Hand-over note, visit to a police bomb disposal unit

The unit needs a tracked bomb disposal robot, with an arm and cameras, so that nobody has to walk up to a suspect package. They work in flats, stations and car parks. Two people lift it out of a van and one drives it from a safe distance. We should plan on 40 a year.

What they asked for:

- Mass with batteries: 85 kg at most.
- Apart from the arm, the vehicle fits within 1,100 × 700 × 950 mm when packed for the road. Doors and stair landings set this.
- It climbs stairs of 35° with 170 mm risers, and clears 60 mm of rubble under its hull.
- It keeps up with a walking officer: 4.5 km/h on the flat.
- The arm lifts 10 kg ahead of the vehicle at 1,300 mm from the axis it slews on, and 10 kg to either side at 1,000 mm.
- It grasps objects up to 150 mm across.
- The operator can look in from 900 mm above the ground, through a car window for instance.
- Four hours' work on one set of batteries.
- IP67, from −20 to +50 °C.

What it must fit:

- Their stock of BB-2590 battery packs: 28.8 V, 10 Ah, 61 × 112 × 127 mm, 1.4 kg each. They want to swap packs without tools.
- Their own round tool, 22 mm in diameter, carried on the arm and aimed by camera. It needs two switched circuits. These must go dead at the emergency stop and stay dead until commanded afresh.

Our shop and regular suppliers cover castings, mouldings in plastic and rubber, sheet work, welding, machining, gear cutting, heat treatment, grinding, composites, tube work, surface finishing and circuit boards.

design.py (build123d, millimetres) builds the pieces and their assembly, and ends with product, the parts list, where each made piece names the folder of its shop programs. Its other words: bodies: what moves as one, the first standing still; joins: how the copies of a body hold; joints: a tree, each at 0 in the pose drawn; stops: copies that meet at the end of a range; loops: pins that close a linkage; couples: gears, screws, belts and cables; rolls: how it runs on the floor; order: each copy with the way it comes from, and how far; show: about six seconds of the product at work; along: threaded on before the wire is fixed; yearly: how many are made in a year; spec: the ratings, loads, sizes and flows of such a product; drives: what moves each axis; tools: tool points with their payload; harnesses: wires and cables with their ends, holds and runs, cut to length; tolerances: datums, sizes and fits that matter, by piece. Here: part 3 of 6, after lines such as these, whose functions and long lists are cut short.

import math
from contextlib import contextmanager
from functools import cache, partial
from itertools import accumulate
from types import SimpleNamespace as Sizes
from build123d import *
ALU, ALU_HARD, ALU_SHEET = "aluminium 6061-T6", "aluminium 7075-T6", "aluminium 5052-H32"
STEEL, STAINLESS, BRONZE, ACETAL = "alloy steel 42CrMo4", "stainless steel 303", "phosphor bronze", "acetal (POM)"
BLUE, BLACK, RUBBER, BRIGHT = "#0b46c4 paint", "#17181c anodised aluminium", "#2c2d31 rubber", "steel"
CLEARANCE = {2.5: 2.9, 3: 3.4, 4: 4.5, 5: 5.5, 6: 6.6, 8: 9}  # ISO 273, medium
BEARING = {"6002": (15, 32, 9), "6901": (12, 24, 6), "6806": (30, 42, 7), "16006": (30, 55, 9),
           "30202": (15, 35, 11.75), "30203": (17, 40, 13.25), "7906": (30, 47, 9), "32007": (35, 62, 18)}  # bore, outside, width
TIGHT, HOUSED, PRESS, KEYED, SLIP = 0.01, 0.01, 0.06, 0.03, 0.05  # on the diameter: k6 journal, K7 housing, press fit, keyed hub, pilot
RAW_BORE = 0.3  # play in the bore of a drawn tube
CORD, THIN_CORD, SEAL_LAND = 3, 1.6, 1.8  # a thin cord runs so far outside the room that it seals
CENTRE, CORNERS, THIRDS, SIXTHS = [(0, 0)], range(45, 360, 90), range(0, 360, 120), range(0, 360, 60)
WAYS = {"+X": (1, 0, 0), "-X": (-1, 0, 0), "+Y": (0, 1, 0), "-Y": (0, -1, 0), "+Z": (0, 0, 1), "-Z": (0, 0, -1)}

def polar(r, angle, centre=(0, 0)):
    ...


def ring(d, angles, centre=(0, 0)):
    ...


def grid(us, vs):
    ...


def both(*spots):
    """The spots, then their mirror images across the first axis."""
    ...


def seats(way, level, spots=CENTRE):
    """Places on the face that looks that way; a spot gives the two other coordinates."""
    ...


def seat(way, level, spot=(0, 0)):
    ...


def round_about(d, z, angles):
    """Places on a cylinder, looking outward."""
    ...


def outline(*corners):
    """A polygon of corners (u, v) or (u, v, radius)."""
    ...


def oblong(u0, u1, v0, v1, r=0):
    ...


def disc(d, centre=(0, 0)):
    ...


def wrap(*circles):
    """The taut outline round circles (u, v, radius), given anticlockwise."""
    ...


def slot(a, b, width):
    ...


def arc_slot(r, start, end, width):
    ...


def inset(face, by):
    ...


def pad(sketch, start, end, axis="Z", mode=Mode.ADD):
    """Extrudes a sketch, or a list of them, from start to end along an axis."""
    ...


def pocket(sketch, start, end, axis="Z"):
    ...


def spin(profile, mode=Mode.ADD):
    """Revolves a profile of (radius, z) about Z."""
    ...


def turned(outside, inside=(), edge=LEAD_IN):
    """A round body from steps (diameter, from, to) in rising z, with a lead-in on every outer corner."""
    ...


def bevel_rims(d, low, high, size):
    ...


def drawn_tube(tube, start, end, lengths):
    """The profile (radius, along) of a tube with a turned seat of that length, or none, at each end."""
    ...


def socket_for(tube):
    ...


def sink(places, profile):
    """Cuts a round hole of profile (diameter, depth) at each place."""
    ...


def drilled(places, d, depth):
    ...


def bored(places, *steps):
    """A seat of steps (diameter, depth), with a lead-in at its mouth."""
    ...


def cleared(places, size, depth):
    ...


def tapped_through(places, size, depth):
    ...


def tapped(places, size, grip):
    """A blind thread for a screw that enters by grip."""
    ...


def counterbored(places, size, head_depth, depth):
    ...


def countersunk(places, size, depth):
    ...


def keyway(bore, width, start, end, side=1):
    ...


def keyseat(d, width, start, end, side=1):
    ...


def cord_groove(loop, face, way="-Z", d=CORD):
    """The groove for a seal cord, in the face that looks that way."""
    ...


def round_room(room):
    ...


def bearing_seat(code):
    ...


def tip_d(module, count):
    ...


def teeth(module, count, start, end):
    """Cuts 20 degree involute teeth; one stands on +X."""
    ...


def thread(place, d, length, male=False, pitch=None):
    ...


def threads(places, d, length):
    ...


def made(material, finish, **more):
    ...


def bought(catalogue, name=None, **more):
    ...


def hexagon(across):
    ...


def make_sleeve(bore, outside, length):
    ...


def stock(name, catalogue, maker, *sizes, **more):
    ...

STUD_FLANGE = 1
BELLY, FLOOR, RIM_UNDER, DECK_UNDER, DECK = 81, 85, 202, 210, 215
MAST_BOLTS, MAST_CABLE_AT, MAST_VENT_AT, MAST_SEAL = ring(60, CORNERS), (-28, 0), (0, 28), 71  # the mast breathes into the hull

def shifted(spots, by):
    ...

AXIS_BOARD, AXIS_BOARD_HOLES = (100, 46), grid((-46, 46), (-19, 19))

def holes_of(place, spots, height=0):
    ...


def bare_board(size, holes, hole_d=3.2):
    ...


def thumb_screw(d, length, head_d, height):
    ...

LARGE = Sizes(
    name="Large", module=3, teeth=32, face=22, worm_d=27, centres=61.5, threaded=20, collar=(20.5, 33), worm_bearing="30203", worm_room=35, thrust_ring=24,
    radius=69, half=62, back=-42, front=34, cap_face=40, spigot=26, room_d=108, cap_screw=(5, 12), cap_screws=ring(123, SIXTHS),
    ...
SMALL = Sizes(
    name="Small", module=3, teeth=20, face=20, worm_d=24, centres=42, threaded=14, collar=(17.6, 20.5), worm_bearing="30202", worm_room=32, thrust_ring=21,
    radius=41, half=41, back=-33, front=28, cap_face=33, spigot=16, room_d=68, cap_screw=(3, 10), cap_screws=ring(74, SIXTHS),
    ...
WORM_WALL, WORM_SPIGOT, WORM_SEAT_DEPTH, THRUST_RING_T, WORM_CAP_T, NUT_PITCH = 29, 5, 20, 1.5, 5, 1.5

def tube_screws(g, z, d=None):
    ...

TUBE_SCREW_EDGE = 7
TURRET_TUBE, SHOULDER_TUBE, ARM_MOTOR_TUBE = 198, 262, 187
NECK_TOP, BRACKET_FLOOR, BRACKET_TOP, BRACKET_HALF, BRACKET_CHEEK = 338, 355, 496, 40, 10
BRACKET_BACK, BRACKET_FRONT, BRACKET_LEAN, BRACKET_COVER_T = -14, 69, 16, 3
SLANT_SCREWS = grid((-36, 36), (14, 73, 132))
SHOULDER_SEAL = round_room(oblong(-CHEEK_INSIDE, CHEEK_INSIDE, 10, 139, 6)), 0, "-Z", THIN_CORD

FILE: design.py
@made(ALU_SHEET, BLACK)
def make_shoulder_cover():
    with BuildPart() as cover:
        pad(oblong(-BRACKET_HALF, BRACKET_HALF, 2, 144, 3), 0, BRACKET_COVER_T)
        cord_groove(*SHOULDER_SEAL)
        cleared(seats("-Z", 0, SLANT_SCREWS), 3, BRACKET_COVER_T)
    return cover.part


STANDOFF = 6


@bought("large-flange weld bush M3x6, AlMg3", material=ALU_SHEET, finish=BLACK, threads=[thread(Pos(0, 0, STANDOFF), 3, 4.5)])
def make_weld_bush():
    with BuildPart() as post:
        turned([(9, 0, STUD_FLANGE), (6, STUD_FLANGE, STANDOFF)], edge=0)
        drilled(seats("+Z", STANDOFF), 3, 4.5)
    return post.part


# ---------------------------------------------------------------- upper arm and forearm
# A link has x along it from its joint, y to the left and z up. Hub and knuckle keep their gear's z.
ARM_TUBE = (42, 34)
TUBE_SEAT = socket_for(ARM_TUBE)
UPPER_ARM, FOREARM, FOREARM_DROP = 545, 590, 31
HUB_TUBE_Z, HUB_TOP, HUB_D, HUB_RING = 84, 111, 118, 52
HUB_FLOOR, HUB_SOCKET, HUB_PIN, RING_GLAND = 58, -40, 41, 1.55  # the tube sits in both walls of the hub
HUB_COVER_SCREWS = ring(98, range(30, 360, 60))
KNUCKLE_TUBE_Z, KNUCKLE_TOP, KNUCKLE_SOCKET, KNUCKLE_END, KNUCKLE_ROOM, KNUCKLE_PINS = 66, 92, 36, 68, 60, (44, 58)
KNUCKLE_SCREWS = [*ring(71, (75, 145, 215, 285)), (52, 19), (52, -19)]
MOTOR_TUBE_END = SMALL.half + SMALL.tube_start + ARM_MOTOR_TUBE  # from the next joint
UPPER_COLLAR_X, FORE_COLLAR_X = UPPER_ARM - MOTOR_TUBE_END, FOREARM - MOTOR_TUBE_END
UPPER_TUBE_END, FORE_COLLAR_START, FORE_TUBE_END = UPPER_COLLAR_X, 262, 297
COLLAR_PIN_BACK, COLLAR_BORE, COLLAR_SPIGOT = 15, 49, SMALL.mount_face - SMALL.tube_start
BOX, BOX_HALF, BOX_FLOOR, BOX_TOP, LID_TOP = (110, 256), 29, 26, 67, 71
BOX_BOLTS, BOX_CABLE_X, BOX_CABLE_D, BOX_BOARD_AT = (132, 192), 234, 20, Pos(170, 0, BOX_FLOOR)
LID_SCREWS, TERMINALS = grid((BOX[0] + 4, BOX[1] - 4), (4 - BOX_HALF, BOX_HALF - 4)), grid((130, 150, 170, 190), [0])
SIGHT_BOLTS, SIGHT_BRACKET, SIGHT_SHELF, COLLAR_FLAT = grid((300, 325), [-16]), (285, 335), (1, 9), 33
SIGHT_AT, SIGHT_FOOT, SIGHT_POST_T, SIGHT_TRIM = (260, 90, 72), 26, 6, 4  # it looks past the wrist gear, and is trimmed so many degrees up or down
SIGHT_POST = (SIGHT_AT[1] - SIGHT_FOOT - SIGHT_POST_T, SIGHT_AT[1] - SIGHT_FOOT)
SIGHT_SCREWS, CLAMP_BOLTS, CLAMP_KNOBS = grid((293, 327), [SIGHT_AT[2]]), grid((293, 307), [86]), grid((245, 280), [112])


def flange_seat(g, low, head_level):
    """The recess, cable bore, bolt holes and dowel holes by which a link sits on a gear's flange."""
    bored(seats("-Z", low), (g.flange_d, g.flange[1] - low))
    bored(seats("+Z", head_level), (g.bore + 8, head_level - g.flange[1]))
    cleared(seats("+Z", head_level, g.bolts), 6, head_level - g.flange[1])
    drilled(seats("+Z", head_level, g.dowels), 5.1, head_level - g.flange[1])


def hub_room():
    return oblong(-29.5, 29.5, -43, 43, 16)


HUB_SEAL = wrap((HUB_PIN, 0, 9), *both((13.5, 27, 18), (-13.5, 27, 18))), HUB_TOP, "+Z", THIN_CORD  # round the room and the pin


@made(ALU, BLACK)
def make_shoulder_hub():
    low, r = LARGE.cap_face + 1.5, HUB_D / 2
    with BuildPart() as hub:
        spin([(0, low), (LARGE.radius, low), (LARGE.radius, low + 14), (r + 4, low + 32), (r, HUB_TOP - 12), (r - 5, HUB_TOP), (0, HUB_TOP)])
        flange_seat(LARGE, low, HUB_FLOOR)
        pocket(hub_room(), HUB_FLOOR, HUB_TOP)
        cord_groove(*HUB_SEAL)
        drilled(seats("+X", LARGE.radius, [(0, HUB_TUBE_Z)]), 50, LARGE.radius - HUB_RING)
        bored(seats("+X", HUB_RING, [(0, HUB_TUBE_Z)]), (TUBE_SEAT, HUB_RING - HUB_SOCKET))
        countersunk(seats("+Z", HUB_TOP, [(HUB_PIN, 0)]), 6, 8)
        tapped(seats("+Z", HUB_TUBE_Z - TUBE_SEAT / 2 + 0.5, [(HUB_PIN, 0)]), 6, 12.5)
        tapped(seats("+Z", HUB_TOP, HUB_COVER_SCREWS), 3, 6)
    return hub.part


@made(ALU, BLACK)
def make_hub_cover():
    with BuildPart() as cover:
        spin([(0, 0), (53.5, 0), (53.5, 2.5), (44, 2.5), (28, 5), (0, 5)])
        cleared(seats("+Z", 2.5, HUB_COVER_SCREWS), 3, 2.5)
    return cover.part


@made(ALU, BLACK)
def make_socket_ring():
    with BuildPart() as collar:
        turned([(50 - SLIP, 0, 22)], [(46.6, 0, RING_GLAND), (TUBE_SEAT, RING_GLAND, 22)], edge=0.3)
    return collar.part


UPPER_TUBE_PROFILE, FORE_TUBE_PROFILE = drawn_tube(ARM_TUBE, HUB_SOCKET + 0.5, UPPER_TUBE_END, (114, 33)), drawn_tube(ARM_TUBE, KNUCKLE_SOCKET, FORE_TUBE_END, (33, 36))


def arm_tube(profile):
    revolve(outline(*((x, r) for r, x in profile)), Axis.X)


def collar_pins(d, x, angles):
    return [seat("+X", x) * p for p in round_about(d, 0, angles)]


@made(ALU, BLACK)
def make_upper_arm_tube():
    with BuildPart() as tube:
        arm_tube(UPPER_TUBE_PROFILE)
        drilled(seats("-Y", -ARM_TUBE[0] / 2, [(HUB_PIN, 0)]), 6.1, ARM_TUBE[0])
        drilled(seats("-Y", -ARM_TUBE[0] / 2), 24, ARM_TUBE[0])  # cable way
        tapped_through(collar_pins(ARM_TUBE[0], UPPER_TUBE_END - COLLAR_PIN_BACK, (0, 90, 180, 270)), 4, 5)
    return tube.part


@made(ALU, BLACK)
def make_upper_arm_collar():
    with BuildPart() as collar:
        turned([(SMALL.tube[1] - SLIP, -COLLAR_SPIGOT, 0), (72, 0, 32)], [(COLLAR_BORE, -COLLAR_SPIGOT, -3), (ARM_TUBE[1], -3, 0), (TUBE_SEAT, 0, 32)], edge=1)
        tapped_through(tube_screws(SMALL, -TUBE_SCREW_EDGE, SMALL.tube[1]), 4, 8)
        counterbored(round_about(72, COLLAR_PIN_BACK, (0, 90, 180, 270)), 4, 9, 16)
    return collar.part


def knuckle_outline():
    return wrap((0, 0, SMALL.radius), (KNUCKLE_END - 6, -21, 6), (KNUCKLE_END - 6, 21, 6))


@made(ALU, BLACK)
def make_elbow_knuckle():
    low, floor = SMALL.cap_face + 1.5, SMALL.flange[1] + 8
    with BuildPart() as knuckle:
        pad(knuckle_outline(), low, KNUCKLE_TOP)
        pad(disc(2 * SMALL.radius + 5), low, low + 9)
        flange_seat(SMALL, low, floor)
        pocket(disc(KNUCKLE_ROOM), floor, KNUCKLE_TOP)
        bored(seats("+X", KNUCKLE_END, [(0, KNUCKLE_TUBE_Z)]), (TUBE_SEAT, KNUCKLE_END - KNUCKLE_SOCKET), (ARM_TUBE[1], 48))
        countersunk(seats("+Z", KNUCKLE_TOP, grid(KNUCKLE_PINS, [0])), 4, 7)
        tapped(seats("+Z", KNUCKLE_TOP, KNUCKLE_SCREWS), 3, 6)
    return knuckle.part


KNUCKLE_SEAL = round_room(wrap((0, 0, KNUCKLE_ROOM / 2), (KNUCKLE_PINS[1], 0, 5))), 0, "-Z", THIN_CORD


@made(ALU, BLACK)
def make_knuckle_cover():
    with BuildPart() as cover:
        pad(knuckle_outline(), 0, 4)
        chamfer(cover.edges().group_by(Axis.Z)[-1], 2)
        cord_groove(*KNUCKLE_SEAL)
        countersunk(seats("+Z", 4, KNUCKLE_SCREWS), 3, 4)
    return cover.part


FORE_COLLAR_PINS = grid((271, 287), [0])


@made(ALU, BLACK)
def make_forearm_tube():
    r = ARM_TUBE[0] / 2
    with BuildPart() as tube:
        arm_tube(FORE_TUBE_PROFILE)
        tapped_through(seats("+Y", r, grid(KNUCKLE_PINS, [0])) + seats("+Z", r, grid(BOX_BOLTS, [0]) + FORE_COLLAR_PINS), 4, 5)
        drilled(seats("+Z", r, [(BOX_CABLE_X, 0)]), BOX_CABLE_D, 10)
    return tube.part


@made(ALU, BLACK)
def make_forearm_collar():
    axis, end = (0, -FOREARM_DROP), FORE_COLLAR_X + COLLAR_SPIGOT
    with BuildPart() as collar:
        pad(wrap((0, 0, 27), (*axis, COLLAR_FLAT), (COLLAR_FLAT - 6, -2, 6)), FORE_COLLAR_START, FORE_COLLAR_X, "X")
        pad(disc(SMALL.tube[1] - SLIP, axis), FORE_COLLAR_X, end, "X")
        drilled(seats("+X", end, [axis]), COLLAR_BORE, end - FORE_TUBE_END - 8)
        bored(seats("-X", FORE_COLLAR_START), (TUBE_SEAT, FORE_TUBE_END - FORE_COLLAR_START), (ARM_TUBE[1], 66))
        tapped_through([seat("+X", FORE_COLLAR_X, axis) * p for p in tube_screws(SMALL, TUBE_SCREW_EDGE, SMALL.tube[1])], 4, 8)
        cleared(seats("+Z", 27, FORE_COLLAR_PINS), 4, 8)
        tapped(seats("+Y", COLLAR_FLAT, SIGHT_BOLTS), 5, 8)
    return collar.part


def box_room():
    return oblong(BOX[0] + 8, BOX[1] - 8, 4 - BOX_HALF, BOX_HALF - 4, 6.5)


FOREARM_SEAL = round_room(box_room()), BOX_TOP, "-Z", THIN_CORD  # it lifts the lid by 0.02 between the screws


@made(ALU, BLACK)
def make_forearm_box():
    with BuildPart() as box:
        pad(oblong(*BOX, -BOX_HALF, BOX_HALF, 4), 16, BOX_TOP)
        pocket(box_room(), BOX_FLOOR, BOX_TOP)
        pocket(oblong(BOX[0], BOX[1], -13.7, 13.7), 16, ARM_TUBE[0] / 2)  # saddle on the tube
        for side in (-1, 1):
            pocket([slot((137, z), (207, z), 7) for z in (36, 52)], side * (BOX_HALF - 1), side * BOX_HALF, "Y")
        drilled(seats("+Z", BOX_FLOOR, [(BOX_CABLE_X, 0)]), BOX_CABLE_D, 6)
        countersunk(seats("+Z", BOX_FLOOR, grid(BOX_BOLTS, [0])), 4, 6)
        tapped(holes_of(BOX_BOARD_AT, AXIS_BOARD_HOLES), 3, 4)
        tapped(seats("+Z", BOX_TOP, LID_SCREWS), 3, 6)
    return box.part


HOOD, HOOD_HALF, HOOD_TOP, HOOD_HOLE, GLAND_THREAD, GLAND_HEIGHT = (208, 246), 18, 88, (234, 79), 5, 12
PLINTH, PLINTH_HALF, PLINTH_TOP, LID_WALL = (118, 212), 26, 83, 3
FIRING_BOARD, FIRING_BOARD_X, POST_SPACER = (84, 42), sum(PLINTH) / 2, 2.5  # it hangs on the posts' studs
FIRING_BOARD_HOLES = shifted(TERMINALS, (-FIRING_BOARD_X, 0))


@made(ALU, BLACK)
def make_forearm_lid():
    with BuildPart() as lid:
        pad(oblong(*BOX, -BOX_HALF, BOX_HALF, 4), BOX_TOP, LID_TOP)
        pad(outline(*both((PLINTH[0], PLINTH_HALF, 6), (PLINTH[1], PLINTH_HALF, 3), (PLINTH[1], HOOD_HALF, 5), (HOOD[1], HOOD_HALF, 6))), LID_TOP, PLINTH_TOP)
        pad(oblong(*HOOD, -HOOD_HALF, HOOD_HALF, 6), PLINTH_TOP, HOOD_TOP)
        chamfer(lid.edges().group_by(Axis.Z)[-1], 2)
        pocket(oblong(PLINTH[1], HOOD[1] - LID_WALL, LID_WALL - HOOD_HALF, HOOD_HALF - GLAND_THREAD, 5), BOX_TOP, HOOD_TOP - LID_WALL)
        pocket(oblong(PLINTH[0] + LID_WALL, PLINTH[1] - LID_WALL, LID_WALL - PLINTH_HALF, PLINTH_HALF - LID_WALL, 5), BOX_TOP, PLINTH_TOP - LID_WALL)
        cord_groove(*FOREARM_SEAL)
        tapped_through(seats("+Y", HOOD_HALF, [HOOD_HOLE]), 8, GLAND_THREAD + 1)
        cleared(seats("+Z", LID_TOP, LID_SCREWS), 3, LID_TOP - BOX_TOP)
        drilled(seats("+Z", PLINTH_TOP, TERMINALS), 8.1, LID_WALL)
    return lid.part


@made("FR4", "green")
def make_firing_board():
    return bare_board(FIRING_BOARD, FIRING_BOARD_HOLES, 4.3)


@bought("spring terminal post with insulating collar and M4 stud, 30 V 5 A", grams=6, finish="black plastic", threads=[thread(Pos(0, 0, -LID_WALL), 4, 9, True)])
def make_terminal_post():
    with BuildPart() as post:
        turned([(4, -LID_WALL - 9, -LID_WALL + 0.2), (8, -LID_WALL + 0.2, 0), (12, 0, 4), (7, 4, 8), (11, 8, 17)])
    return post.part


CAMERA_CABLE_D = 3


@bought("cable gland M8x1.25, IP68, for cable 2.5 to 3.5", material="brass C360", finish="black paint", threads=[thread(Location(), 8, GLAND_THREAD, True)])
def make_cable_gland():
    with BuildPart() as gland:
        spin([(0, -GLAND_THREAD), (4, -GLAND_THREAD), (4, 0), (5, 0), (5, GLAND_HEIGHT, 2.5), (0, GLAND_HEIGHT)])
        for z in (0, 5):
            pad(hexagon(11), z, z + 3)
        drilled(seats("+Z", GLAND_HEIGHT), CAMERA_CABLE_D, GLAND_HEIGHT + GLAND_THREAD)
    return gland.part


def make_grommet(wall):
    with BuildPart() as eye:
        turned([(9, -wall - 1, -wall), (7, -wall, 0), (9, 0, 1)], [(3.6, -wall - 1, 1)], edge=0)
    return eye.part


def grommet(wall):
    return stock(f"Grommet 7x{wall}", f"rubber grommet, hole 7, wall {wall}", make_grommet, wall, material="rubber EPDM", finish=RUBBER)


@made(ALU, BLACK)
def make_sight_bracket():
    (under, top), (inner, outer), (pivot, lock) = SIGHT_SHELF, SIGHT_POST, SIGHT_SCREWS
    with BuildPart() as bracket:
        pad(outline((COLLAR_FLAT, -27), (COLLAR_FLAT + 8, -27), (COLLAR_FLAT + 8, under, 6), (96, under), (96, top), (outer, top, 6),
                    (outer, SIGHT_AT[2] + 10), (inner, SIGHT_AT[2] + 10), (inner, top, 6), (COLLAR_FLAT, top)), *SIGHT_BRACKET, "X")
        pocket(oblong(SIGHT_BRACKET[0] + 11, SIGHT_BRACKET[1] - 11, top + 12, SIGHT_AT[2] - 14, 7), inner, outer, "Y")
        pocket(Pos(*pivot) * arc_slot(lock[0] - pivot[0], -SIGHT_TRIM, SIGHT_TRIM, CLEARANCE[4]), inner, outer, "Y")
        cleared(seats("-Y", inner, [pivot]), 4, SIGHT_POST_T)
        cleared(seats("-Y", COLLAR_FLAT, SIGHT_BOLTS) + seats("+Z", top, CLAMP_BOLTS), 5, 8)
    return bracket.part


@made(ALU, BLACK)
def make_tool_clamp():
    top = SIGHT_SHELF[0]
    with BuildPart() as clamp:
        pad(outline((78, top), (78, -20, 6), (96, -43, 8), (134, -43, 10), (134, top, 6)), 228, 315, "X")
        drilled(seats("+X", 315, [(112, -23)]), 25, 87)
        tapped(seats("+Z", top, CLAMP_BOLTS), 5, 8)
        tapped_through(seats("+Z", top, CLAMP_KNOBS), 6, 13)
    return clamp.part


@bought("stainless thumb screw M6x16, head 18", material="stainless steel 304", finish="stainless steel", threads=[thread(Location(), 6, 16, True)])
def make_clamp_knob():
    return thumb_screw(6, 16, 18, 16)


SIGHT_THREADS = seats("-Y", -SIGHT_FOOT, [(x - SIGHT_AT[0], 0) for x, _ in SIGHT_SCREWS])


@bought("sealed aiming camera 12 V 3 W, balanced HD-TVI video, with moulded-in cable", grams=240, finish="black paint", threads=threads(SIGHT_THREADS, 4, 10))
def make_aiming_camera():
    with BuildPart() as camera:
        revolve(outline((0, 0), (0, 21), (4, 25), (82, 25), (82, 28), (112, 28), (112, 24), (102, 23), (102, 0)), Axis.X)
        pad(oblong(24, 76, -8, 8), -SIGHT_FOOT, -20, "Y")
        drilled(SIGHT_THREADS, 4, 10)
    return camera.part


# ---------------------------------------------------------------- hand
# x is the roll axis, from the wrist's pitch axis; y points to the wrist gear.
HAND_HALF, HAND_UNDER, HAND_DOME, HAND_RIM, WRIST_DRUM = 30, -29, 35, (2, 10), 12
HAND_BACK, HAND_BODY, HAND_PLATE, HAND_FRONT = -132, (-110, 50), 55, 76
ROLL_MODULE, ROLL_TEETH, ROLL_PINION_TEETH, ROLL_GEARS = 1, 50, 28, (56, 63)
ROLL_CENTRES = ROLL_MODULE * (ROLL_TEETH + ROLL_PINION_TEETH) / 2
SPINDLE_BEARINGS, SPINDLE_NECK, SPINDLE_END, GRIP_MOTOR_X, HAND_BULKHEAD = (26, 64), 86, 104, 88, -40
SMALL_MOTOR = Sizes(d=32, pilot=(16, 2), shaft=(8, 13), key=(3, 8), holes=ring(25, CORNERS), screw=3)
ROLL_MOTOR, ROLL_PINION_END = Sizes(**vars(SMALL_MOTOR) | {"shaft": (10, 23), "key": (3, 18)}), 72.5  # 100 MPa on the key at 15 Nm
HAND_FRONT_SCREWS, HAND_BACK_SCREWS = [(25, 20), (-25, 20), (16, 53.5), (-16, 53.5)], [(24.5, -23.5), (-24.5, -23.5), (0, 60.5)]
HAND_DOWELS, SIDE_PLATE_SCREWS = [(23, -22), (-23, -22)], [(-30, -12), (-30, 22), (38, -17), (32, 28)]
SLIP_RING_SCREWS = ring(22, (90, 270))
HAND_INSIDE, REGULATOR, REGULATOR_AT = 26.5, (37, 34, 13), (-84, 15)
POST, POST_HALF, POST_SEAT, POST_TOP, POST_BOLTS, POST_CABLE_X = (-56, 0), 13, 63, 82, (-6, -34), -48
POST_PLAY = 0.15  # at each end of the post, in its notch
STAY_SCREWS, GRIP_CAMERA_AT, GRIP_CAMERA_DIP = [(-25, 74), (-15, 74)], (-6, 118), 24
RING_SCREWS = [polar(13, a - GRIP_CAMERA_DIP, GRIP_CAMERA_AT) for a in (90, 270)]


def hand_section():
    return wrap((0, HAND_DOME, HAND_HALF), (4 - HAND_HALF, HAND_UNDER + 4, 4), (HAND_HALF - 4, HAND_UNDER + 4, 4))


def hand_room():
    return oblong(-HAND_INSIDE, HAND_INSIDE, -25.5, 55, 20)


HAND_SEAL = round_room(hand_room()), HAND_BODY[0], "+X", THIN_CORD


@made(ALU, BLACK)
def make_wrist_drum():
    low, top = SMALL.cap_face + 1.5, SMALL.flange[1] + WRIST_DRUM
    with BuildPart() as drum:
        turned([(70, low, top), (24 - SLIP, top, top + 2)], [(SMALL.flange_d, low, SMALL.flange[1]), (20, SMALL.flange[1], top + 2)])
        cleared(seats("+Z", top, SMALL.bolts), 6, WRIST_DRUM)
        drilled(seats("+Z", top, SMALL.dowels), 5.1, WRIST_DRUM)
    return drum.part

@made(ALU, BLACK)
def make_hand_body():
    back, front = HAND_BODY
    seat_depth = front - SPINDLE_BEARINGS[0]
    with BuildPart() as hand:
        pad(hand_section(), back, front, "X")
        pocket(hand_room(), back, HAND_BULKHEAD, "X")
        bored(seats("+X", front), (42, seat_depth), (38, 33), (25, 76), (14, front - HAND_BULKHEAD))
        drilled(seats("+X", front, [(0, ROLL_CENTRES)]), SMALL_MOTOR.d + 1, front - HAND_BULKHEAD)
        counterbored(seats("-Y", -HAND_HALF, SMALL.bolts), 6, 2 * HAND_HALF - 5, 2 * HAND_HALF)
        bored(seats("+Y", HAND_HALF), (24, 2.5))
        pocket(slot((0, 0), (-24, 0), 14), 14.5, HAND_HALF, "Y")  # cable way
        drilled(seats("-X", HAND_BULKHEAD, [(20.5, 0)]), 10, 16)
        tapped(seats("+X", front, HAND_FRONT_SCREWS), 4, 9)
        bored(seats("+X", front, HAND_DOWELS), (4, 7))
        tapped(seats("-X", back, HAND_BACK_SCREWS), 3, 8)
        tapped(seats("-X", HAND_BULKHEAD, SLIP_RING_SCREWS), 3, 6)
        tapped(seats("-Y", -HAND_HALF, SIDE_PLATE_SCREWS), 3, 4)
        pocket(oblong(*POST, -HAND_HALF, HAND_HALF), POST_SEAT, POST_TOP)
        tapped_through(seats("+Z", POST_SEAT, grid(POST_BOLTS, [0])), 4, 9)
        drilled(seats("+Z", POST_SEAT, [(POST_CABLE_X, 0)]), 5.5, 10)
    return hand.part


@made(ALU, BLACK)
def make_hand_motor_plate():
    face = partial(seats, "+X", HAND_PLATE)
    with BuildPart() as plate:
        pad(hand_section(), HAND_BODY[1], HAND_PLATE, "X")
        drilled(face(), 42.5, 5)
        bored(seats("-X", HAND_BODY[1], [(0, ROLL_CENTRES)]), (SMALL_MOTOR.pilot[0], 5))
        countersunk(face(shifted(SMALL_MOTOR.holes, (0, ROLL_CENTRES))), 3, 5)
        cleared(face(HAND_FRONT_SCREWS), 4, 5)
        drilled(face(HAND_DOWELS), 4.1, 5)
    return plate.part


@made(ALU, BLACK)
def make_hand_front_cover():
    with BuildPart() as cover:
        pad(hand_section(), HAND_PLATE, HAND_FRONT, "X")
        pad(inset(hand_section(), -HAND_RIM[0]), HAND_FRONT - HAND_RIM[1], HAND_FRONT, "X")
        chamfer(cover.edges().group_by(Axis.X)[-1], 0.8)
        pocket([disc(54), disc(32, (0, ROLL_CENTRES))], HAND_PLATE, SPINDLE_BEARINGS[1], "X")
        pocket(disc(22, (0, ROLL_CENTRES)), HAND_PLATE, ROLL_PINION_END + 1, "X")
        bored(seats("+X", HAND_FRONT), (42, 4), (38, 5))
        bored(seats("-X", SPINDLE_BEARINGS[1]), bearing_seat("6806"))
        cleared(seats("+X", HAND_FRONT, HAND_FRONT_SCREWS), 4, HAND_FRONT - HAND_PLATE)
        drilled(seats("-X", HAND_PLATE, HAND_DOWELS), 4.1, 6)
    return cover.part


@made(ALU, BLACK)
def make_hand_back_cover():
    with BuildPart() as cover:
        pad(hand_section(), HAND_BACK, HAND_BODY[0], "X")
        pad(inset(hand_section(), -HAND_RIM[0]), HAND_BODY[0] - HAND_RIM[1], HAND_BODY[0], "X")
        chamfer(cover.edges().group_by(Axis.X)[0], 2)
        pocket(hand_room(), HAND_BACK + 3, HAND_BODY[0], "X")
        cord_groove(*HAND_SEAL)
        cleared(seats("-X", HAND_BACK, HAND_BACK_SCREWS), 3, HAND_BODY[0] - HAND_BACK)
    return cover.part


@made(ALU_SHEET, BLACK)
def make_hand_side_plate():  # closes the bolt holes
    with BuildPart() as plate:
        pad(oblong(-36, 44, -26, 34, 5), -HAND_HALF - 2, -HAND_HALF, "Y")
        cleared(seats("-Y", -HAND_HALF - 2, SIDE_PLATE_SCREWS), 3, 2)
    return plate.part


FINGER_T, PALM_T = 20, 4
PALM_BOLTS = grid([96], (-13, 13))
GRIP_MOTOR_SCREWS = ring(17, CORNERS)


@made(ALU_HARD, BLACK, threads=[thread(Pos(0, 0, SPINDLE_BEARINGS[0] - 1), 30, 5, True, NUT_PITCH)])
def make_roll_spindle():  # z is the roll axis, x is square to the palm
    d, _, width = BEARING["6806"]
    end, relief, shoulder = SPINDLE_BEARINGS[0] - SMALL.nut[1], SPINDLE_BEARINGS[0] - 1, SPINDLE_BEARINGS[1] + width
    with BuildPart() as spindle:
        turned([(d, end, relief), (d - 2.4, relief, relief + 3), (d + TIGHT, relief + 3, shoulder), (35, shoulder, SPINDLE_NECK), (44, SPINDLE_NECK, SPINDLE_END)])
        bored(seats("-Z", end), (22, GRIP_MOTOR_X - end), (8.5, SPINDLE_END - end))
        pocket([oblong(s * FINGER_T / 2, s * 30, -30, 30) for s in (-1, 1)], GRIP_MOTOR_X + 2, SPINDLE_END)
        tapped_through(seats("+X", FINGER_T / 2, [(v, u) for u, v in PALM_BOLTS]), 5, FINGER_T)
        countersunk(seats("+Z", SPINDLE_END, GRIP_MOTOR_SCREWS), 3, SPINDLE_END - GRIP_MOTOR_X)
        keyseat(d, 4, 46, 62)
    return spindle.part


@made(STEEL, BRIGHT)
def make_roll_gear():
    ends = (SPINDLE_BEARINGS[0] + BEARING["6806"][2], SPINDLE_BEARINGS[1])
    with BuildPart() as gear:
        turned([(35, ends[0], ends[0] + 1), (38, ends[0] + 1, ROLL_GEARS[0]), (tip_d(ROLL_MODULE, ROLL_TEETH), *ROLL_GEARS), (35, ROLL_GEARS[1], ends[1])], [(30 + KEYED, *ends)])
        teeth(ROLL_MODULE, ROLL_TEETH, *ROLL_GEARS)
        keyway(30, 4, *ends)
    return gear.part


@made(STEEL, BRIGHT)
def make_roll_pinion():
    with BuildPart() as pinion:
        turned([(tip_d(ROLL_MODULE, ROLL_PINION_TEETH), *ROLL_GEARS), (20, ROLL_GEARS[1], ROLL_PINION_END)], [(ROLL_MOTOR.shaft[0] + KEYED, ROLL_GEARS[0], ROLL_PINION_END)])
        teeth(ROLL_MODULE, ROLL_PINION_TEETH, *ROLL_GEARS)
        keyway(ROLL_MOTOR.shaft[0], ROLL_MOTOR.key[0], ROLL_GEARS[0], ROLL_PINION_END)
    return pinion.part


@bought("potted buck-boost regulator, 9-53 V in, 24 V 5 A out, with output clamp and solder pins", grams=45, finish="aluminium")
def make_hand_regulator():
    x, y = REGULATOR[0] / 2, REGULATOR[1] / 2
    with BuildPart() as module:
        pad(oblong(-x, x, -y, y, 2), 0, REGULATOR[2])
    return module.part


SLIP_RING = "capsule slip ring 12.5 mm, 2 ways of 4 A and 4 of 2 A"


@bought(SLIP_RING, grams=10, finish="black plastic")
def make_slip_ring():
    with BuildPart() as stator:
        pad(disc(12.5), -6, 12)
        pad([disc(17), slot(*SLIP_RING_SCREWS, 8)], 0, 2)
        sink(seats("-Z", -6), [(6.1, 0), (6.1, 2), (9.1, 2), (9.1, 12)])
        cleared(seats("+Z", 2, SLIP_RING_SCREWS), 3, 2)
    return stator.part


@bought(SLIP_RING, grams=2, finish="black plastic")
def make_slip_ring_rotor():
    with BuildPart() as rotor:
        turned([(6, -12, -4), (9, -4, 6)], edge=0)
    return rotor.part


@made(ALU, BLACK)
def make_camera_post():
    with BuildPart() as post:
        pad(oblong(POST[0] + POST_PLAY, POST[1] - POST_PLAY, -POST_HALF, POST_HALF, 3), POST_SEAT, POST_TOP)
        cleared(seats("+Z", POST_TOP, grid(POST_BOLTS, [0])), 4, 20)
        drilled(seats("+Z", POST_TOP, grid(POST_BOLTS, [0])), 9, 5)
        tapped_through(seats("+Z", POST_TOP, [(POST_CABLE_X, 0)]), 8, 20)
        tapped_through(seats("+Y", POST_HALF, STAY_SCREWS), 4, 2 * POST_HALF)
    return post.part


@made(ALU_SHEET, BLACK)
def make_camera_stay():
    with BuildPart() as stay:
        pad(wrap((*STAY_SCREWS[0], 6), (*STAY_SCREWS[1], 6), (*RING_SCREWS[0], 6)), 0, 2, "Y")
        pocket(wrap((-18.5, 84, 4), (-14.5, 97, 3)), 0, 2, "Y")
        cleared(seats("+Y", 2, STAY_SCREWS + RING_SCREWS), 4, 2)
    return stay.part


@made(ALU, BLACK)
def make_camera_ring():
    with BuildPart() as holder:
        pad(oblong(-POST_HALF, POST_HALF, -18, 18, 2), -6, 6, "X")
        drilled(seats("+X", 6), 18, 12)
        tapped_through(seats("+Y", POST_HALF, grid([0], (-13, 13))), 4, 2 * POST_HALF)
    return holder.part


@bought("sealed bullet camera 18 mm, 12 V 2 W, with LEDs, balanced HD-TVI video, with moulded-in cable", grams=45, finish="black paint")
def make_gripper_camera():
    with BuildPart() as camera:
        revolve(outline((-10, 0), (-10, 8.95), (60, 8.95), (60, 10), (76, 10), (76, 8), (73, 8), (73, 0)), Axis.X)
    return camera.part


# ---------------------------------------------------------------- gripper
# x is the roll axis, the jaws open along y.
JAW_PIVOT, JAW_LUG, NUT_PIN, JAW_TIP = (138, 78), (158, 42), (116, 14), 356
NUT_STROKE, NUT_HALF, EAR_T, LINK_T, PAD, PAD_T = 26, 9, 8, 4, (306, 354), 2
SCREW_STOP = NUT_PIN[0] + NUT_HALF + NUT_STROKE
STOP_BOLTS = grid([SCREW_STOP + 5], (-9, 9))
LINK_LENGTH = math.dist(JAW_LUG, NUT_PIN)
GRIP_DRIVE = "sealed servo screw drive 22 mm, 24 V 45 W, 8500 rpm, 44:1 planetary gearmotor with M8 lead screw, thrust bearings and CAN controller with 120 ohm terminator"


@bought(GRIP_DRIVE, grams=170, finish="dark grey paint", threads=threads(seats("+Z", 0, GRIP_MOTOR_SCREWS), 3, 6))
def make_grip_motor():
    with BuildPart() as case:
        turned([(22 - SLIP, -88, 0)])
        drilled(seats("+Z", 0), 8.1, 20)
        drilled(seats("+Z", 0, GRIP_MOTOR_SCREWS), 3, 6)
    return case.part


@bought(GRIP_DRIVE, material="stainless steel 304", finish=BRIGHT, threads=[thread(Pos(0, 0, SCREW_STOP - GRIP_MOTOR_X - 0.5), 8, 50, True)])
def make_grip_screw():
    end = SCREW_STOP - GRIP_MOTOR_X - 0.5
    with BuildPart() as spindle:
        turned([(8, -20, end), (5.4, end, end + 9)])
    return spindle.part


@made(ALU_HARD, BLACK)
def make_palm_plate():
    with BuildPart() as palm:
        pad(outline(*both((GRIP_MOTOR_X + 2.5, 22, 3), (134, 100, 11), (161, 62, 20))), 0, PALM_T)
        pocket([slot((143, -22), (143, 22), 9), slot((121, 44), (129, 58), 9), slot((121, -44), (129, -58), 9)], 0, PALM_T)
        cleared(seats("+Z", PALM_T, PALM_BOLTS + both(JAW_PIVOT)), 5, PALM_T)
        cleared(seats("+Z", PALM_T, STOP_BOLTS), 3, PALM_T)
    return palm.part


@made(STAINLESS, BRIGHT)
def make_jaw_pivot():
    with BuildPart() as pin:
        turned([(10 - SLIP, -FINGER_T / 2, FINGER_T / 2)])
        tapped_through(seats("+Z", FINGER_T / 2), 5, FINGER_T)
    return pin.part


@made(BRONZE, "bronze")
def make_screw_stop():  # steadies the screw's end and stops the nut
    with BuildPart() as block:
        pad(oblong(SCREW_STOP, SCREW_STOP + 10, -13, 13, 2), -FINGER_T / 2, FINGER_T / 2)
        drilled(seats("-X", SCREW_STOP), 5.5, 10)
        tapped(seats("+Z", FINGER_T / 2, STOP_BOLTS) + seats("-Z", -FINGER_T / 2, STOP_BOLTS), 3, 6)
    return block.part


@made(BRONZE, "bronze")
def make_grip_nut():
    x, half = NUT_PIN[0], FINGER_T / 2 - 0.1
    with BuildPart() as nut:
        pad(oblong(x - NUT_HALF, x + NUT_HALF, -7, 7), -half, half)
        pad(slot(*both(NUT_PIN), 12), -EAR_T / 2, EAR_T / 2)
        drilled(seats("+Z", EAR_T / 2, both(NUT_PIN)), 6.05, EAR_T)
        tapped_through(seats("+X", x + NUT_HALF), 8, 2 * NUT_HALF)
    return nut.part


@made("stainless steel 304", "blackened steel")
def make_jaw_link():
    ends = [(0, 0), (LINK_LENGTH, 0)]
    with BuildPart() as link:
        pad(slot(*ends, 12), 0, LINK_T)
        drilled(seats("+Z", LINK_T, ends), 6, LINK_T)
    return link.part


@made(ALU_HARD, BLACK)
def make_jaw():
    half = FINGER_T / 2 - 0.1
    with BuildPart() as jaw:
        pad(outline((119, 95, 10), (154, 28, 7), (182, 45, 30), (225, 42, 60), (258, 24, 5), (238, 10, 2), (242, 2, 1), (264, 2, 2), (272, 8, 5), (292, 8, 5),
                    (302, PAD_T, 2), (JAW_TIP, PAD_T), (JAW_TIP, 7, 2), (288, 27, 8), (282, 42, 4)), -half, half)
        for side in (-1, 1):
            pocket(slot(JAW_LUG, polar(20, 212, JAW_LUG), 26), side * EAR_T / 2, side * half)
            pocket(wrap((182, 62, 8), (240, 46, 4)), side * (half - 5), side * half)
        bored(seats("+Z", half, [JAW_PIVOT]), (10, FINGER_T))
        drilled(seats("+Z", half, [JAW_LUG]), 6.05, FINGER_T)
    return jaw.part


@made("rubber NBR", RUBBER)
def make_jaw_pad():
    with BuildPart() as grip:
        pad(oblong(*PAD, -9, 9, 2), 0, PAD_T, "Y")
    return grip.part


# ---------------------------------------------------------------- mast and camera head
MAST_TUBE, MAST_SEAT, MAST_TUBE_Z, MAST_FOOT_TOP = (84, 78), 79, (DECK + 6, 572), 236
SLIDING_TUBE, SLIDING_TUBE_Z, MAST_STROKE = (70, 64), (312, 630), 200
COLLAR_Z, COLLAR_SCREW_Z, BUSH_FLANGE, MAST_SCREW_Z = (545, 588), 557, 4, 228
MAST_WIPER, MAST_KEY, BUSH_END = (SLIDING_TUBE[0], 78, 5), (3, 8), SLIDING_TUBE_Z[0] + MAST_STROKE  # the piston stops under the bush
ACETAL_PLAY = 0.6  # the guides stay free from -20 to +69 C
MAST_SCREW_ANGLES = (0, 105, 255)
MAST_TUBE_PROFILE, SLIDING_TUBE_PROFILE = drawn_tube(MAST_TUBE, *MAST_TUBE_Z, (0, 28)), drawn_tube(SLIDING_TUBE, *SLIDING_TUBE_Z, (0, 43))
PAN_TOP, PAN_WALL, HEAD_SCREW_Z, TILT_BASE, TILT_Z = 682, 6, 612, 735, 790
PISTON_Z, LIFT_NUT_SCREWS, PISTON_CABLE_AT, LIFT_LEAD = (298, 328), ring(30, (60, 180, 300)), (25, 0), 3
GUARD_RODS, GUARD_ROD_D, GUARD_ROD_LENGTH = ring(48, (30, 150, 270)), 4, 310
CABLE_GUIDE, CABLE_GUIDE_SCREW = (8, 6), round_about(MAST_TUBE[1] - ACETAL_PLAY, PISTON_Z[0] + 10.5, [0])
LIFT_MOTOR_Z, LIFT_SCREW_Z = DECK, (DECK + SMALL_MOTOR.shaft[1], 545)  # the screw stands on the motor's shaft
ACTUATOR, ACTUATOR_SCREWS, OUTPUT_SCREWS, OUTPUT_HEIGHT = (48, 40), ring(40, CORNERS), ring(22, CORNERS), 9
OUTPUT_GLAND = (32.4, 2.1)  # for an O-ring round an actuator's output
TILT_HALF, TILT_SIDES = 31, (-54, 35)
CAMERA_BOX, CAMERA_SIDES, CAMERA_HALF, CAMERA_WALL = (-62, 56), (36, 104), 35, 6
LENS_Y, LENS_SCREWS, CAN_AT = 77, grid((47, 98), (-20, 20)), (66, 3)
CAMERA_LID_SCREWS, TILT_LID_SCREWS = grid((CAMERA_BOX[0] + 4.5, CAMERA_BOX[1] - 4.5), (-30.5, 30.5)), [(-26, -50), (26, -50), *ring(56, (35, 145))]
ZOOM_SCREWS, LAMP_SCREWS, CAN_SCREWS = grid((-20, 20), [LENS_Y]), grid([34], (55, 89)), ring(45, CORNERS, CAN_AT)
CAN_LENGTH, LAMP_HEIGHT, LAMP_CABLE_AT = 54, 30, (16, 72)
LAMP_AT, LAMP_BEZEL_T = (LAMP_CABLE_AT[1], CAMERA_HALF + LAMP_HEIGHT / 2), 3
LAMP_BEZEL_SCREWS = shifted(grid((-17, 17), (-8, 8)), LAMP_AT)


@made(ALU, BLACK)
def make_mast_foot():
    with BuildPart() as foot:
        turned([(90, DECK, MAST_TUBE_Z[0]), (MAST_SEAT - SLIP, MAST_TUBE_Z[0], MAST_FOOT_TOP)], [(SMALL_MOTOR.pilot[0], DECK, DECK + 4), (40, DECK + 4, MAST_FOOT_TOP)])
        countersunk(seats("+Z", DECK + 4, SMALL_MOTOR.holes), 3, 4)
        sink(seats("-Z", DECK, [MAST_CABLE_AT]), [(10, 0), (10, 1.5), (8, 1.5), (8, MAST_FOOT_TOP - DECK)])
        drilled(seats("-Z", DECK, [MAST_VENT_AT]), 4.5, MAST_FOOT_TOP - DECK)
        cord_groove(disc(MAST_SEAL + CORD), DECK)
        drilled(seats("+Z", MAST_FOOT_TOP, GUARD_RODS), GUARD_ROD_D + 0.1, 10)
        tapped(seats("-Z", DECK, MAST_BOLTS), 6, 11)
        tapped(round_about(MAST_SEAT, MAST_SCREW_Z, MAST_SCREW_ANGLES), 5, 7.5)
    return foot.part


@made(ALU, BLACK)
def make_mast_tube():
    with BuildPart() as tube:
        spin(MAST_TUBE_PROFILE)
        bored(seats("-Z", MAST_TUBE_Z[0]), (MAST_SEAT, MAST_FOOT_TOP + 1 - MAST_TUBE_Z[0]))
        cleared(round_about(MAST_TUBE[0], MAST_SCREW_Z, MAST_SCREW_ANGLES), 5, 4)
        tapped_through(round_about(MAST_TUBE[0], COLLAR_SCREW_Z, CORNERS), 3, 4)
    return tube.part


@made(ALU, "aluminium")
def make_mast_key():  # keeps the piston from turning
    thickness, width = MAST_KEY
    with BuildPart() as strip:
        pad(oblong(-thickness / 2, thickness / 2, -width / 2, width / 2), MAST_FOOT_TOP + 2, BUSH_END - 1)
    return strip.part


@made(ALU, BLACK)
def make_mast_collar():
    lip = MAST_TUBE_Z[1] + BUSH_FLANGE
    with BuildPart() as collar:
        turned([(104, *COLLAR_Z)],
               [(socket_for(MAST_TUBE), COLLAR_Z[0], lip), (MAST_WIPER[1], lip, lip + MAST_WIPER[2]), (SLIDING_TUBE[0] + 2, lip + MAST_WIPER[2], COLLAR_Z[1])], edge=1)
        bevel_rims(104, *COLLAR_Z, 5)
        counterbored(round_about(104, COLLAR_SCREW_Z, CORNERS), 3, 5, 11)
    return collar.part


@made(ACETAL, "black plastic")
def make_mast_bush():
    d, top = MAST_TUBE[1] - RAW_BORE, MAST_TUBE_Z[1]
    low, high = COLLAR_SCREW_Z - 3, COLLAR_SCREW_Z + 3  # clears the tips of the collar's screws
    with BuildPart() as bush:
        turned([(d, BUSH_END, low), (d - 1.5, low, high), (d, high, top), (socket_for(MAST_TUBE) - 0.4, top, top + BUSH_FLANGE)], [(SLIDING_TUBE[0] + ACETAL_PLAY, BUSH_END, top + BUSH_FLANGE)])
    return bush.part


@made(ALU, BLACK)
def make_sliding_tube():
    r = SLIDING_TUBE[0] / 2
    with BuildPart() as tube:
        spin(SLIDING_TUBE_PROFILE)
        countersunk(round_about(2 * r, PISTON_Z[1] - 8, (90, 210, 330)), 3, 4)
        tapped_through(round_about(2 * r, HEAD_SCREW_Z, CORNERS), 3, 4)
    return tube.part


@made(ACETAL, "black plastic")
def make_mast_piston():
    notch = MAST_KEY[1] / 2 + 0.1
    with BuildPart() as piston:
        turned([(MAST_TUBE[1] - ACETAL_PLAY, PISTON_Z[0], SLIDING_TUBE_Z[0]), (SLIDING_TUBE[1] - RAW_BORE, SLIDING_TUBE_Z[0], PISTON_Z[1])], [(22, *PISTON_Z)])
        drilled(seats("+Z", PISTON_Z[1], [PISTON_CABLE_AT]), CABLE_GUIDE[0], PISTON_Z[1] - PISTON_Z[0])
        tapped_through(CABLE_GUIDE_SCREW, 3, 11)
        pocket(oblong(-45, -32.5, -notch, notch, 3), PISTON_Z[0], SLIDING_TUBE_Z[0])
        drilled(seats("+Z", PISTON_Z[1], GUARD_RODS), 5, PISTON_Z[1] - PISTON_Z[0])
        tapped(seats("+Z", PISTON_Z[1], LIFT_NUT_SCREWS), 4, 11)
        tapped(round_about(SLIDING_TUBE[1], PISTON_Z[1] - 8, (90, 210, 330)), 3, 7)
    return piston.part


@made(ALU, "aluminium")
def make_cable_guide():  # keeps the cable off the lead screw
    with BuildPart() as tube:
        turned([(CABLE_GUIDE[0], 0, 250)], [(CABLE_GUIDE[1], 0, 250)], edge=0)
    return tube.part


@made(STAINLESS, BRIGHT)
def make_guard_rod():  # the cable's coil rides on three of these
    with BuildPart() as rod:
        turned([(GUARD_ROD_D, 0, GUARD_ROD_LENGTH)], edge=0)
    return rod.part


LIFT_SET = "trapezoidal lead screw Tr12x3 with flange nut"


@bought(LIFT_SET, material="steel C45", finish=BRIGHT)
def make_lift_screw():
    low, high = LIFT_SCREW_Z
    with BuildPart() as spindle:
        turned([(8, low, low + 14), (12, low + 14, high)])
    return spindle.part


@bought(LIFT_SET, material=BRONZE, finish="bronze")
def make_lift_nut():
    with BuildPart() as nut:
        turned([(22 - SLIP, -18, 0), (38, 0, 5)], [(12.1, -18, 5)])
        cleared(seats("+Z", 5, LIFT_NUT_SCREWS), 4, 5)
    return nut.part


COUPLING_D, COUPLING_Z = 15, (DECK + 4, LIFT_SCREW_Z[0] + 13)
COUPLING_SCREWS = [at for z in (COUPLING_Z[0] + 5, COUPLING_Z[1] - 6) for at in round_about(COUPLING_D, z, (90, 180))]


@made(STAINLESS, BRIGHT)
def make_lift_coupling():
    with BuildPart() as sleeve:
        turned([(COUPLING_D, *COUPLING_Z)], [(SMALL_MOTOR.shaft[0] + KEYED, *COUPLING_Z)])
        keyway(SMALL_MOTOR.shaft[0], SMALL_MOTOR.key[0], *COUPLING_Z)
        tapped_through(COUPLING_SCREWS, 3, 4.5)
    return sleeve.part


@made(ALU, BLACK)
def make_pan_housing():
    low, ceiling = COLLAR_Z[1], PAN_TOP - PAN_WALL
    gland = ceiling + OUTPUT_GLAND[1]
    with BuildPart() as housing:
        turned([(82, low, low + 8), (92, low + 8, 636), (64, 636, 656), (70, 656, PAN_TOP)],
               [(socket_for(SLIDING_TUBE), low, SLIDING_TUBE_Z[1]), (56, SLIDING_TUBE_Z[1], ceiling), (OUTPUT_GLAND[0], ceiling, gland), (30.6, gland, PAN_TOP)], edge=1)
        bevel_rims(92, low + 8, 636, 4)
        counterbored(round_about(92, HEAD_SCREW_Z, CORNERS), 3, 6, 12)
        countersunk(seats("+Z", PAN_TOP, ACTUATOR_SCREWS), 3, PAN_WALL)
    return housing.part


HEAD_ACTUATOR = "hollow-shaft servo actuator 48 mm, 12 V 5 W, 400:1 gearbox, 2 Nm, absolute encoder, CAN"
ACTUATOR_THREADS = seats("+Z", 0, ACTUATOR_SCREWS) + seats("-Z", -ACTUATOR[1], SLIP_RING_SCREWS)


@bought(HEAD_ACTUATOR, grams=170, finish="dark grey paint", threads=threads(ACTUATOR_THREADS, 3, 8))
def make_head_actuator():
    with BuildPart() as case:
        turned([(ACTUATOR[0], -ACTUATOR[1], 0)], [(13, -ACTUATOR[1], -32), (16.1, -32, 0)])
        drilled(ACTUATOR_THREADS, 3, 8)
    return case.part


@bought(HEAD_ACTUATOR, grams=30, finish=BRIGHT, threads=threads(seats("+Z", OUTPUT_HEIGHT, OUTPUT_SCREWS), 3, 7.5))
def make_head_actuator_output():
    with BuildPart() as output:
        turned([(16, -32, 0.5), (30 - SLIP, 0.5, OUTPUT_HEIGHT)], [(12, -32, OUTPUT_HEIGHT)])
        drilled(seats("+Z", OUTPUT_HEIGHT, OUTPUT_SCREWS), 3, 7.5)
    return output.part


PAN_OUTPUT, NECK_SPIGOT = PAN_TOP - PAN_WALL + OUTPUT_HEIGHT, 14


@made(ALU, BLACK)
def make_head_neck():
    top = TILT_BASE + NECK_SPIGOT
    with BuildPart() as neck:
        turned([(52, PAN_TOP + 1, TILT_BASE), (44 - SLIP, TILT_BASE, top)], [(30, PAN_TOP + 1, PAN_OUTPUT), (13, PAN_OUTPUT, top)])
        bored(seats("+Z", top), (31, top - PAN_OUTPUT - 5))
        cleared(seats("-Z", PAN_OUTPUT, OUTPUT_SCREWS), 3, 5)
        tapped_through(round_about(44, TILT_BASE + 7, (0, 180)), 4, 8)
    return neck.part


def tilt_outline():
    return wrap((0, 0, TILT_HALF), (3 - TILT_HALF, TILT_BASE - TILT_Z + 3, 3), (TILT_HALF - 3, TILT_BASE - TILT_Z + 3, 3))


def tilt_room():
    return wrap((0, 0, 25), (-14, -28, 11), (14, -28, 11))


@made(ALU, BLACK)
def make_tilt_housing():  # about the tilt axis, x forward
    far, near = TILT_SIDES
    base = TILT_BASE - TILT_Z
    with BuildPart() as housing:
        pad(tilt_outline(), far, near, "Y")
        pocket(tilt_room(), far, near - PAN_WALL, "Y")
        drilled(seats("+Y", near), 30.6, PAN_WALL)
        drilled(seats("-Y", near - PAN_WALL), *OUTPUT_GLAND)
        countersunk(seats("+Y", near, ACTUATOR_SCREWS), 3, PAN_WALL)
        bored(seats("-Z", base), (44, NECK_SPIGOT + 0.5), (26, 20))
        countersunk([seat("+X", TILT_HALF, (0, base + 7)), seat("-X", -TILT_HALF, (0, base + 7))], 4, 10)
        tapped(seats("-Y", far, TILT_LID_SCREWS), 2.5, 5)
    return housing.part


@made(ALU_SHEET, BLACK)
def make_tilt_lid():
    with BuildPart() as lid:
        pad(tilt_outline(), TILT_SIDES[0] - 1.5, TILT_SIDES[0], "Y")
        cleared(seats("+Y", TILT_SIDES[0], TILT_LID_SCREWS), 2.5, 1.5)
    return lid.part


def camera_outline():
    return oblong(*CAMERA_BOX, -CAMERA_HALF, CAMERA_HALF, 3)


def camera_room():
    return oblong(CAMERA_BOX[0] + CAMERA_WALL, CAMERA_BOX[1] - CAMERA_WALL, -31, 31, 11)


CAMERA_LID_T, CAMERA_SEAL = 5, (round_room(camera_room()), CAMERA_SIDES[1], "-Y", THIN_CORD)  # it lifts the lid by 0.07 between the screws


@made(ALU, BLACK)
def make_camera_housing():
    (back, front), (inner, outer) = CAMERA_BOX, CAMERA_SIDES
    with BuildPart() as housing:
        pad(camera_outline(), inner, outer, "Y")
        pocket(camera_room(), inner + CAMERA_WALL, outer, "Y")
        bored(seats("-Y", inner), (30, 2), (13, CAMERA_WALL))
        cleared(seats("-Y", inner, OUTPUT_SCREWS), 3, CAMERA_WALL)
        drilled(seats("+X", front, [(LENS_Y, 0)]), 38, CAMERA_WALL)
        tapped_through(seats("+X", front, LENS_SCREWS) + seats("-X", back, CAN_SCREWS), 3, CAMERA_WALL + 0.5)
        drilled(seats("-X", back, [CAN_AT]), 30, CAMERA_WALL)
        tapped(seats("+Y", outer, CAMERA_LID_SCREWS), 3, 6)
        countersunk(seats("-Z", -CAMERA_HALF, ZOOM_SCREWS), 3, 4)
        tapped_through(seats("+Z", CAMERA_HALF, LAMP_SCREWS), 3, 4)
        drilled(seats("+Z", CAMERA_HALF, [LAMP_CABLE_AT]), 7, 4)
    return housing.part


@made(ALU, BLACK)
def make_camera_lid():
    with BuildPart() as lid:
        pad(camera_outline(), CAMERA_SIDES[1], CAMERA_SIDES[1] + CAMERA_LID_T, "Y")
        chamfer(lid.edges().group_by(Axis.Y)[-1], 1.5)
        cord_groove(*CAMERA_SEAL)
        cleared(seats("-Y", CAMERA_SIDES[1], CAMERA_LID_SCREWS), 3, CAMERA_LID_T)
    return lid.part


@made(ALU, BLACK)
def make_lens_plate():
    front = CAMERA_BOX[1]
    with BuildPart() as plate:
        pad(oblong(*CAMERA_SIDES, -32, 32, 3), front, front + 5, "X")
        sink(seats("-X", front, [(LENS_Y, 0)]), [(44.2, 0), (44.2, 3.3), (38, 3.3), (38, 5)])
        cleared(seats("-X", front, LENS_SCREWS), 3, 5)
    return plate.part


@made(ALU, BLACK)
def make_encoder_can():
    back = CAMERA_BOX[0]
    with BuildPart() as can:
        pad(outline(*((*p, 4) for p in ring(58, [22.5 + 45 * k for k in range(8)], CAN_AT))), back - CAN_LENGTH, back, "X")
        drilled(seats("+X", back, [CAN_AT]), 38, CAN_LENGTH - 3)
        cleared(seats("+X", back, CAN_SCREWS), 3, 20)
        drilled(seats("-X", back - CAN_LENGTH, CAN_SCREWS), 6, CAN_LENGTH - 20)
    return can.part


ZOOM_THREADS = seats("-Z", -31, ZOOM_SCREWS)


@bought("zoom camera block 30x, 12 V 4 W", grams=255, finish="black paint", threads=threads(ZOOM_THREADS, 3, 6))
def make_zoom_camera():
    with BuildPart() as block:
        pad(oblong(-45, 39, LENS_Y - 25, LENS_Y + 25, 2), -31, 25)
        pad(disc(42, (LENS_Y, 0)), 39, 48, "X")
        drilled(seats("+X", 48, [(LENS_Y, 0)]), 36, 3)
        drilled(ZOOM_THREADS, 3, 6)
    return block.part


@bought("video encoder module 12 V 2 W, balanced HD-TVI output, zoom and lamp control on CAN with 120 ohm terminator", grams=30, finish="green")
def make_video_encoder():
    return make_sleeve(0, 36, 16)


@made(ALU, BLACK)
def make_lamp_housing():
    top, front, y = CAMERA_HALF + LAMP_HEIGHT, CAMERA_BOX[1], LAMP_CABLE_AT[1]
    with BuildPart() as housing:
        pad(oblong(6, front, y - 23, y + 23, 3), CAMERA_HALF, top)
        chamfer(housing.edges().group_by(Axis.Z)[-1], 2)
        bored(seats("+X", front, [LAMP_AT]), (24.1, 20), (18, 45))
        tapped(seats("+X", front, LAMP_BEZEL_SCREWS), 3, 5)
        drilled(seats("-Z", CAMERA_HALF, [LAMP_CABLE_AT]), 9.5, 10)
        counterbored(seats("+Z", top, LAMP_SCREWS), 3, 9, LAMP_HEIGHT)
    return housing.part


@made(ALU_SHEET, BLACK)
def make_lamp_bezel():
    front = CAMERA_BOX[1]
    with BuildPart() as bezel:
        pad(Pos(*LAMP_AT) * (oblong(-22, 22, -14, 14, 3) - disc(21)), front, front + LAMP_BEZEL_T, "X")
        cleared(seats("-X", front, LAMP_BEZEL_SCREWS), 3, LAMP_BEZEL_T)
    return bezel.part


@bought("sealed LED spot module 24 mm, 12 V 3 W", grams=20, finish="chrome")
def make_lamp():
    with BuildPart() as lamp:
        turned([(24, -20, 0)])
        sink([Location()], [(20, 0), (8, 6)])
    return lamp.part


# ---------------------------------------------------------------- putting it together, in order
places, bodies, joins, joints, couples, drives, loops, stops, order = {}, {"hull": []}, [], [], [], [], [], [], []
open_steps = [order]
HERE = Location()

# Every screw but the thumb screws goes in with medium thread locker, which also seals the threads that pass through a wall.
JOIN_WORDS = {"sealant": "glue"}


def point(frame, *at):
    return [round(v, 3) for v in (frame * Pos(*at or (0, 0, 0))).position]


def direction(frame, way="+Z"):
    return [round(v, 6) for v in (frame * Pos(*WAYS.get(way, way))).position - frame.position]
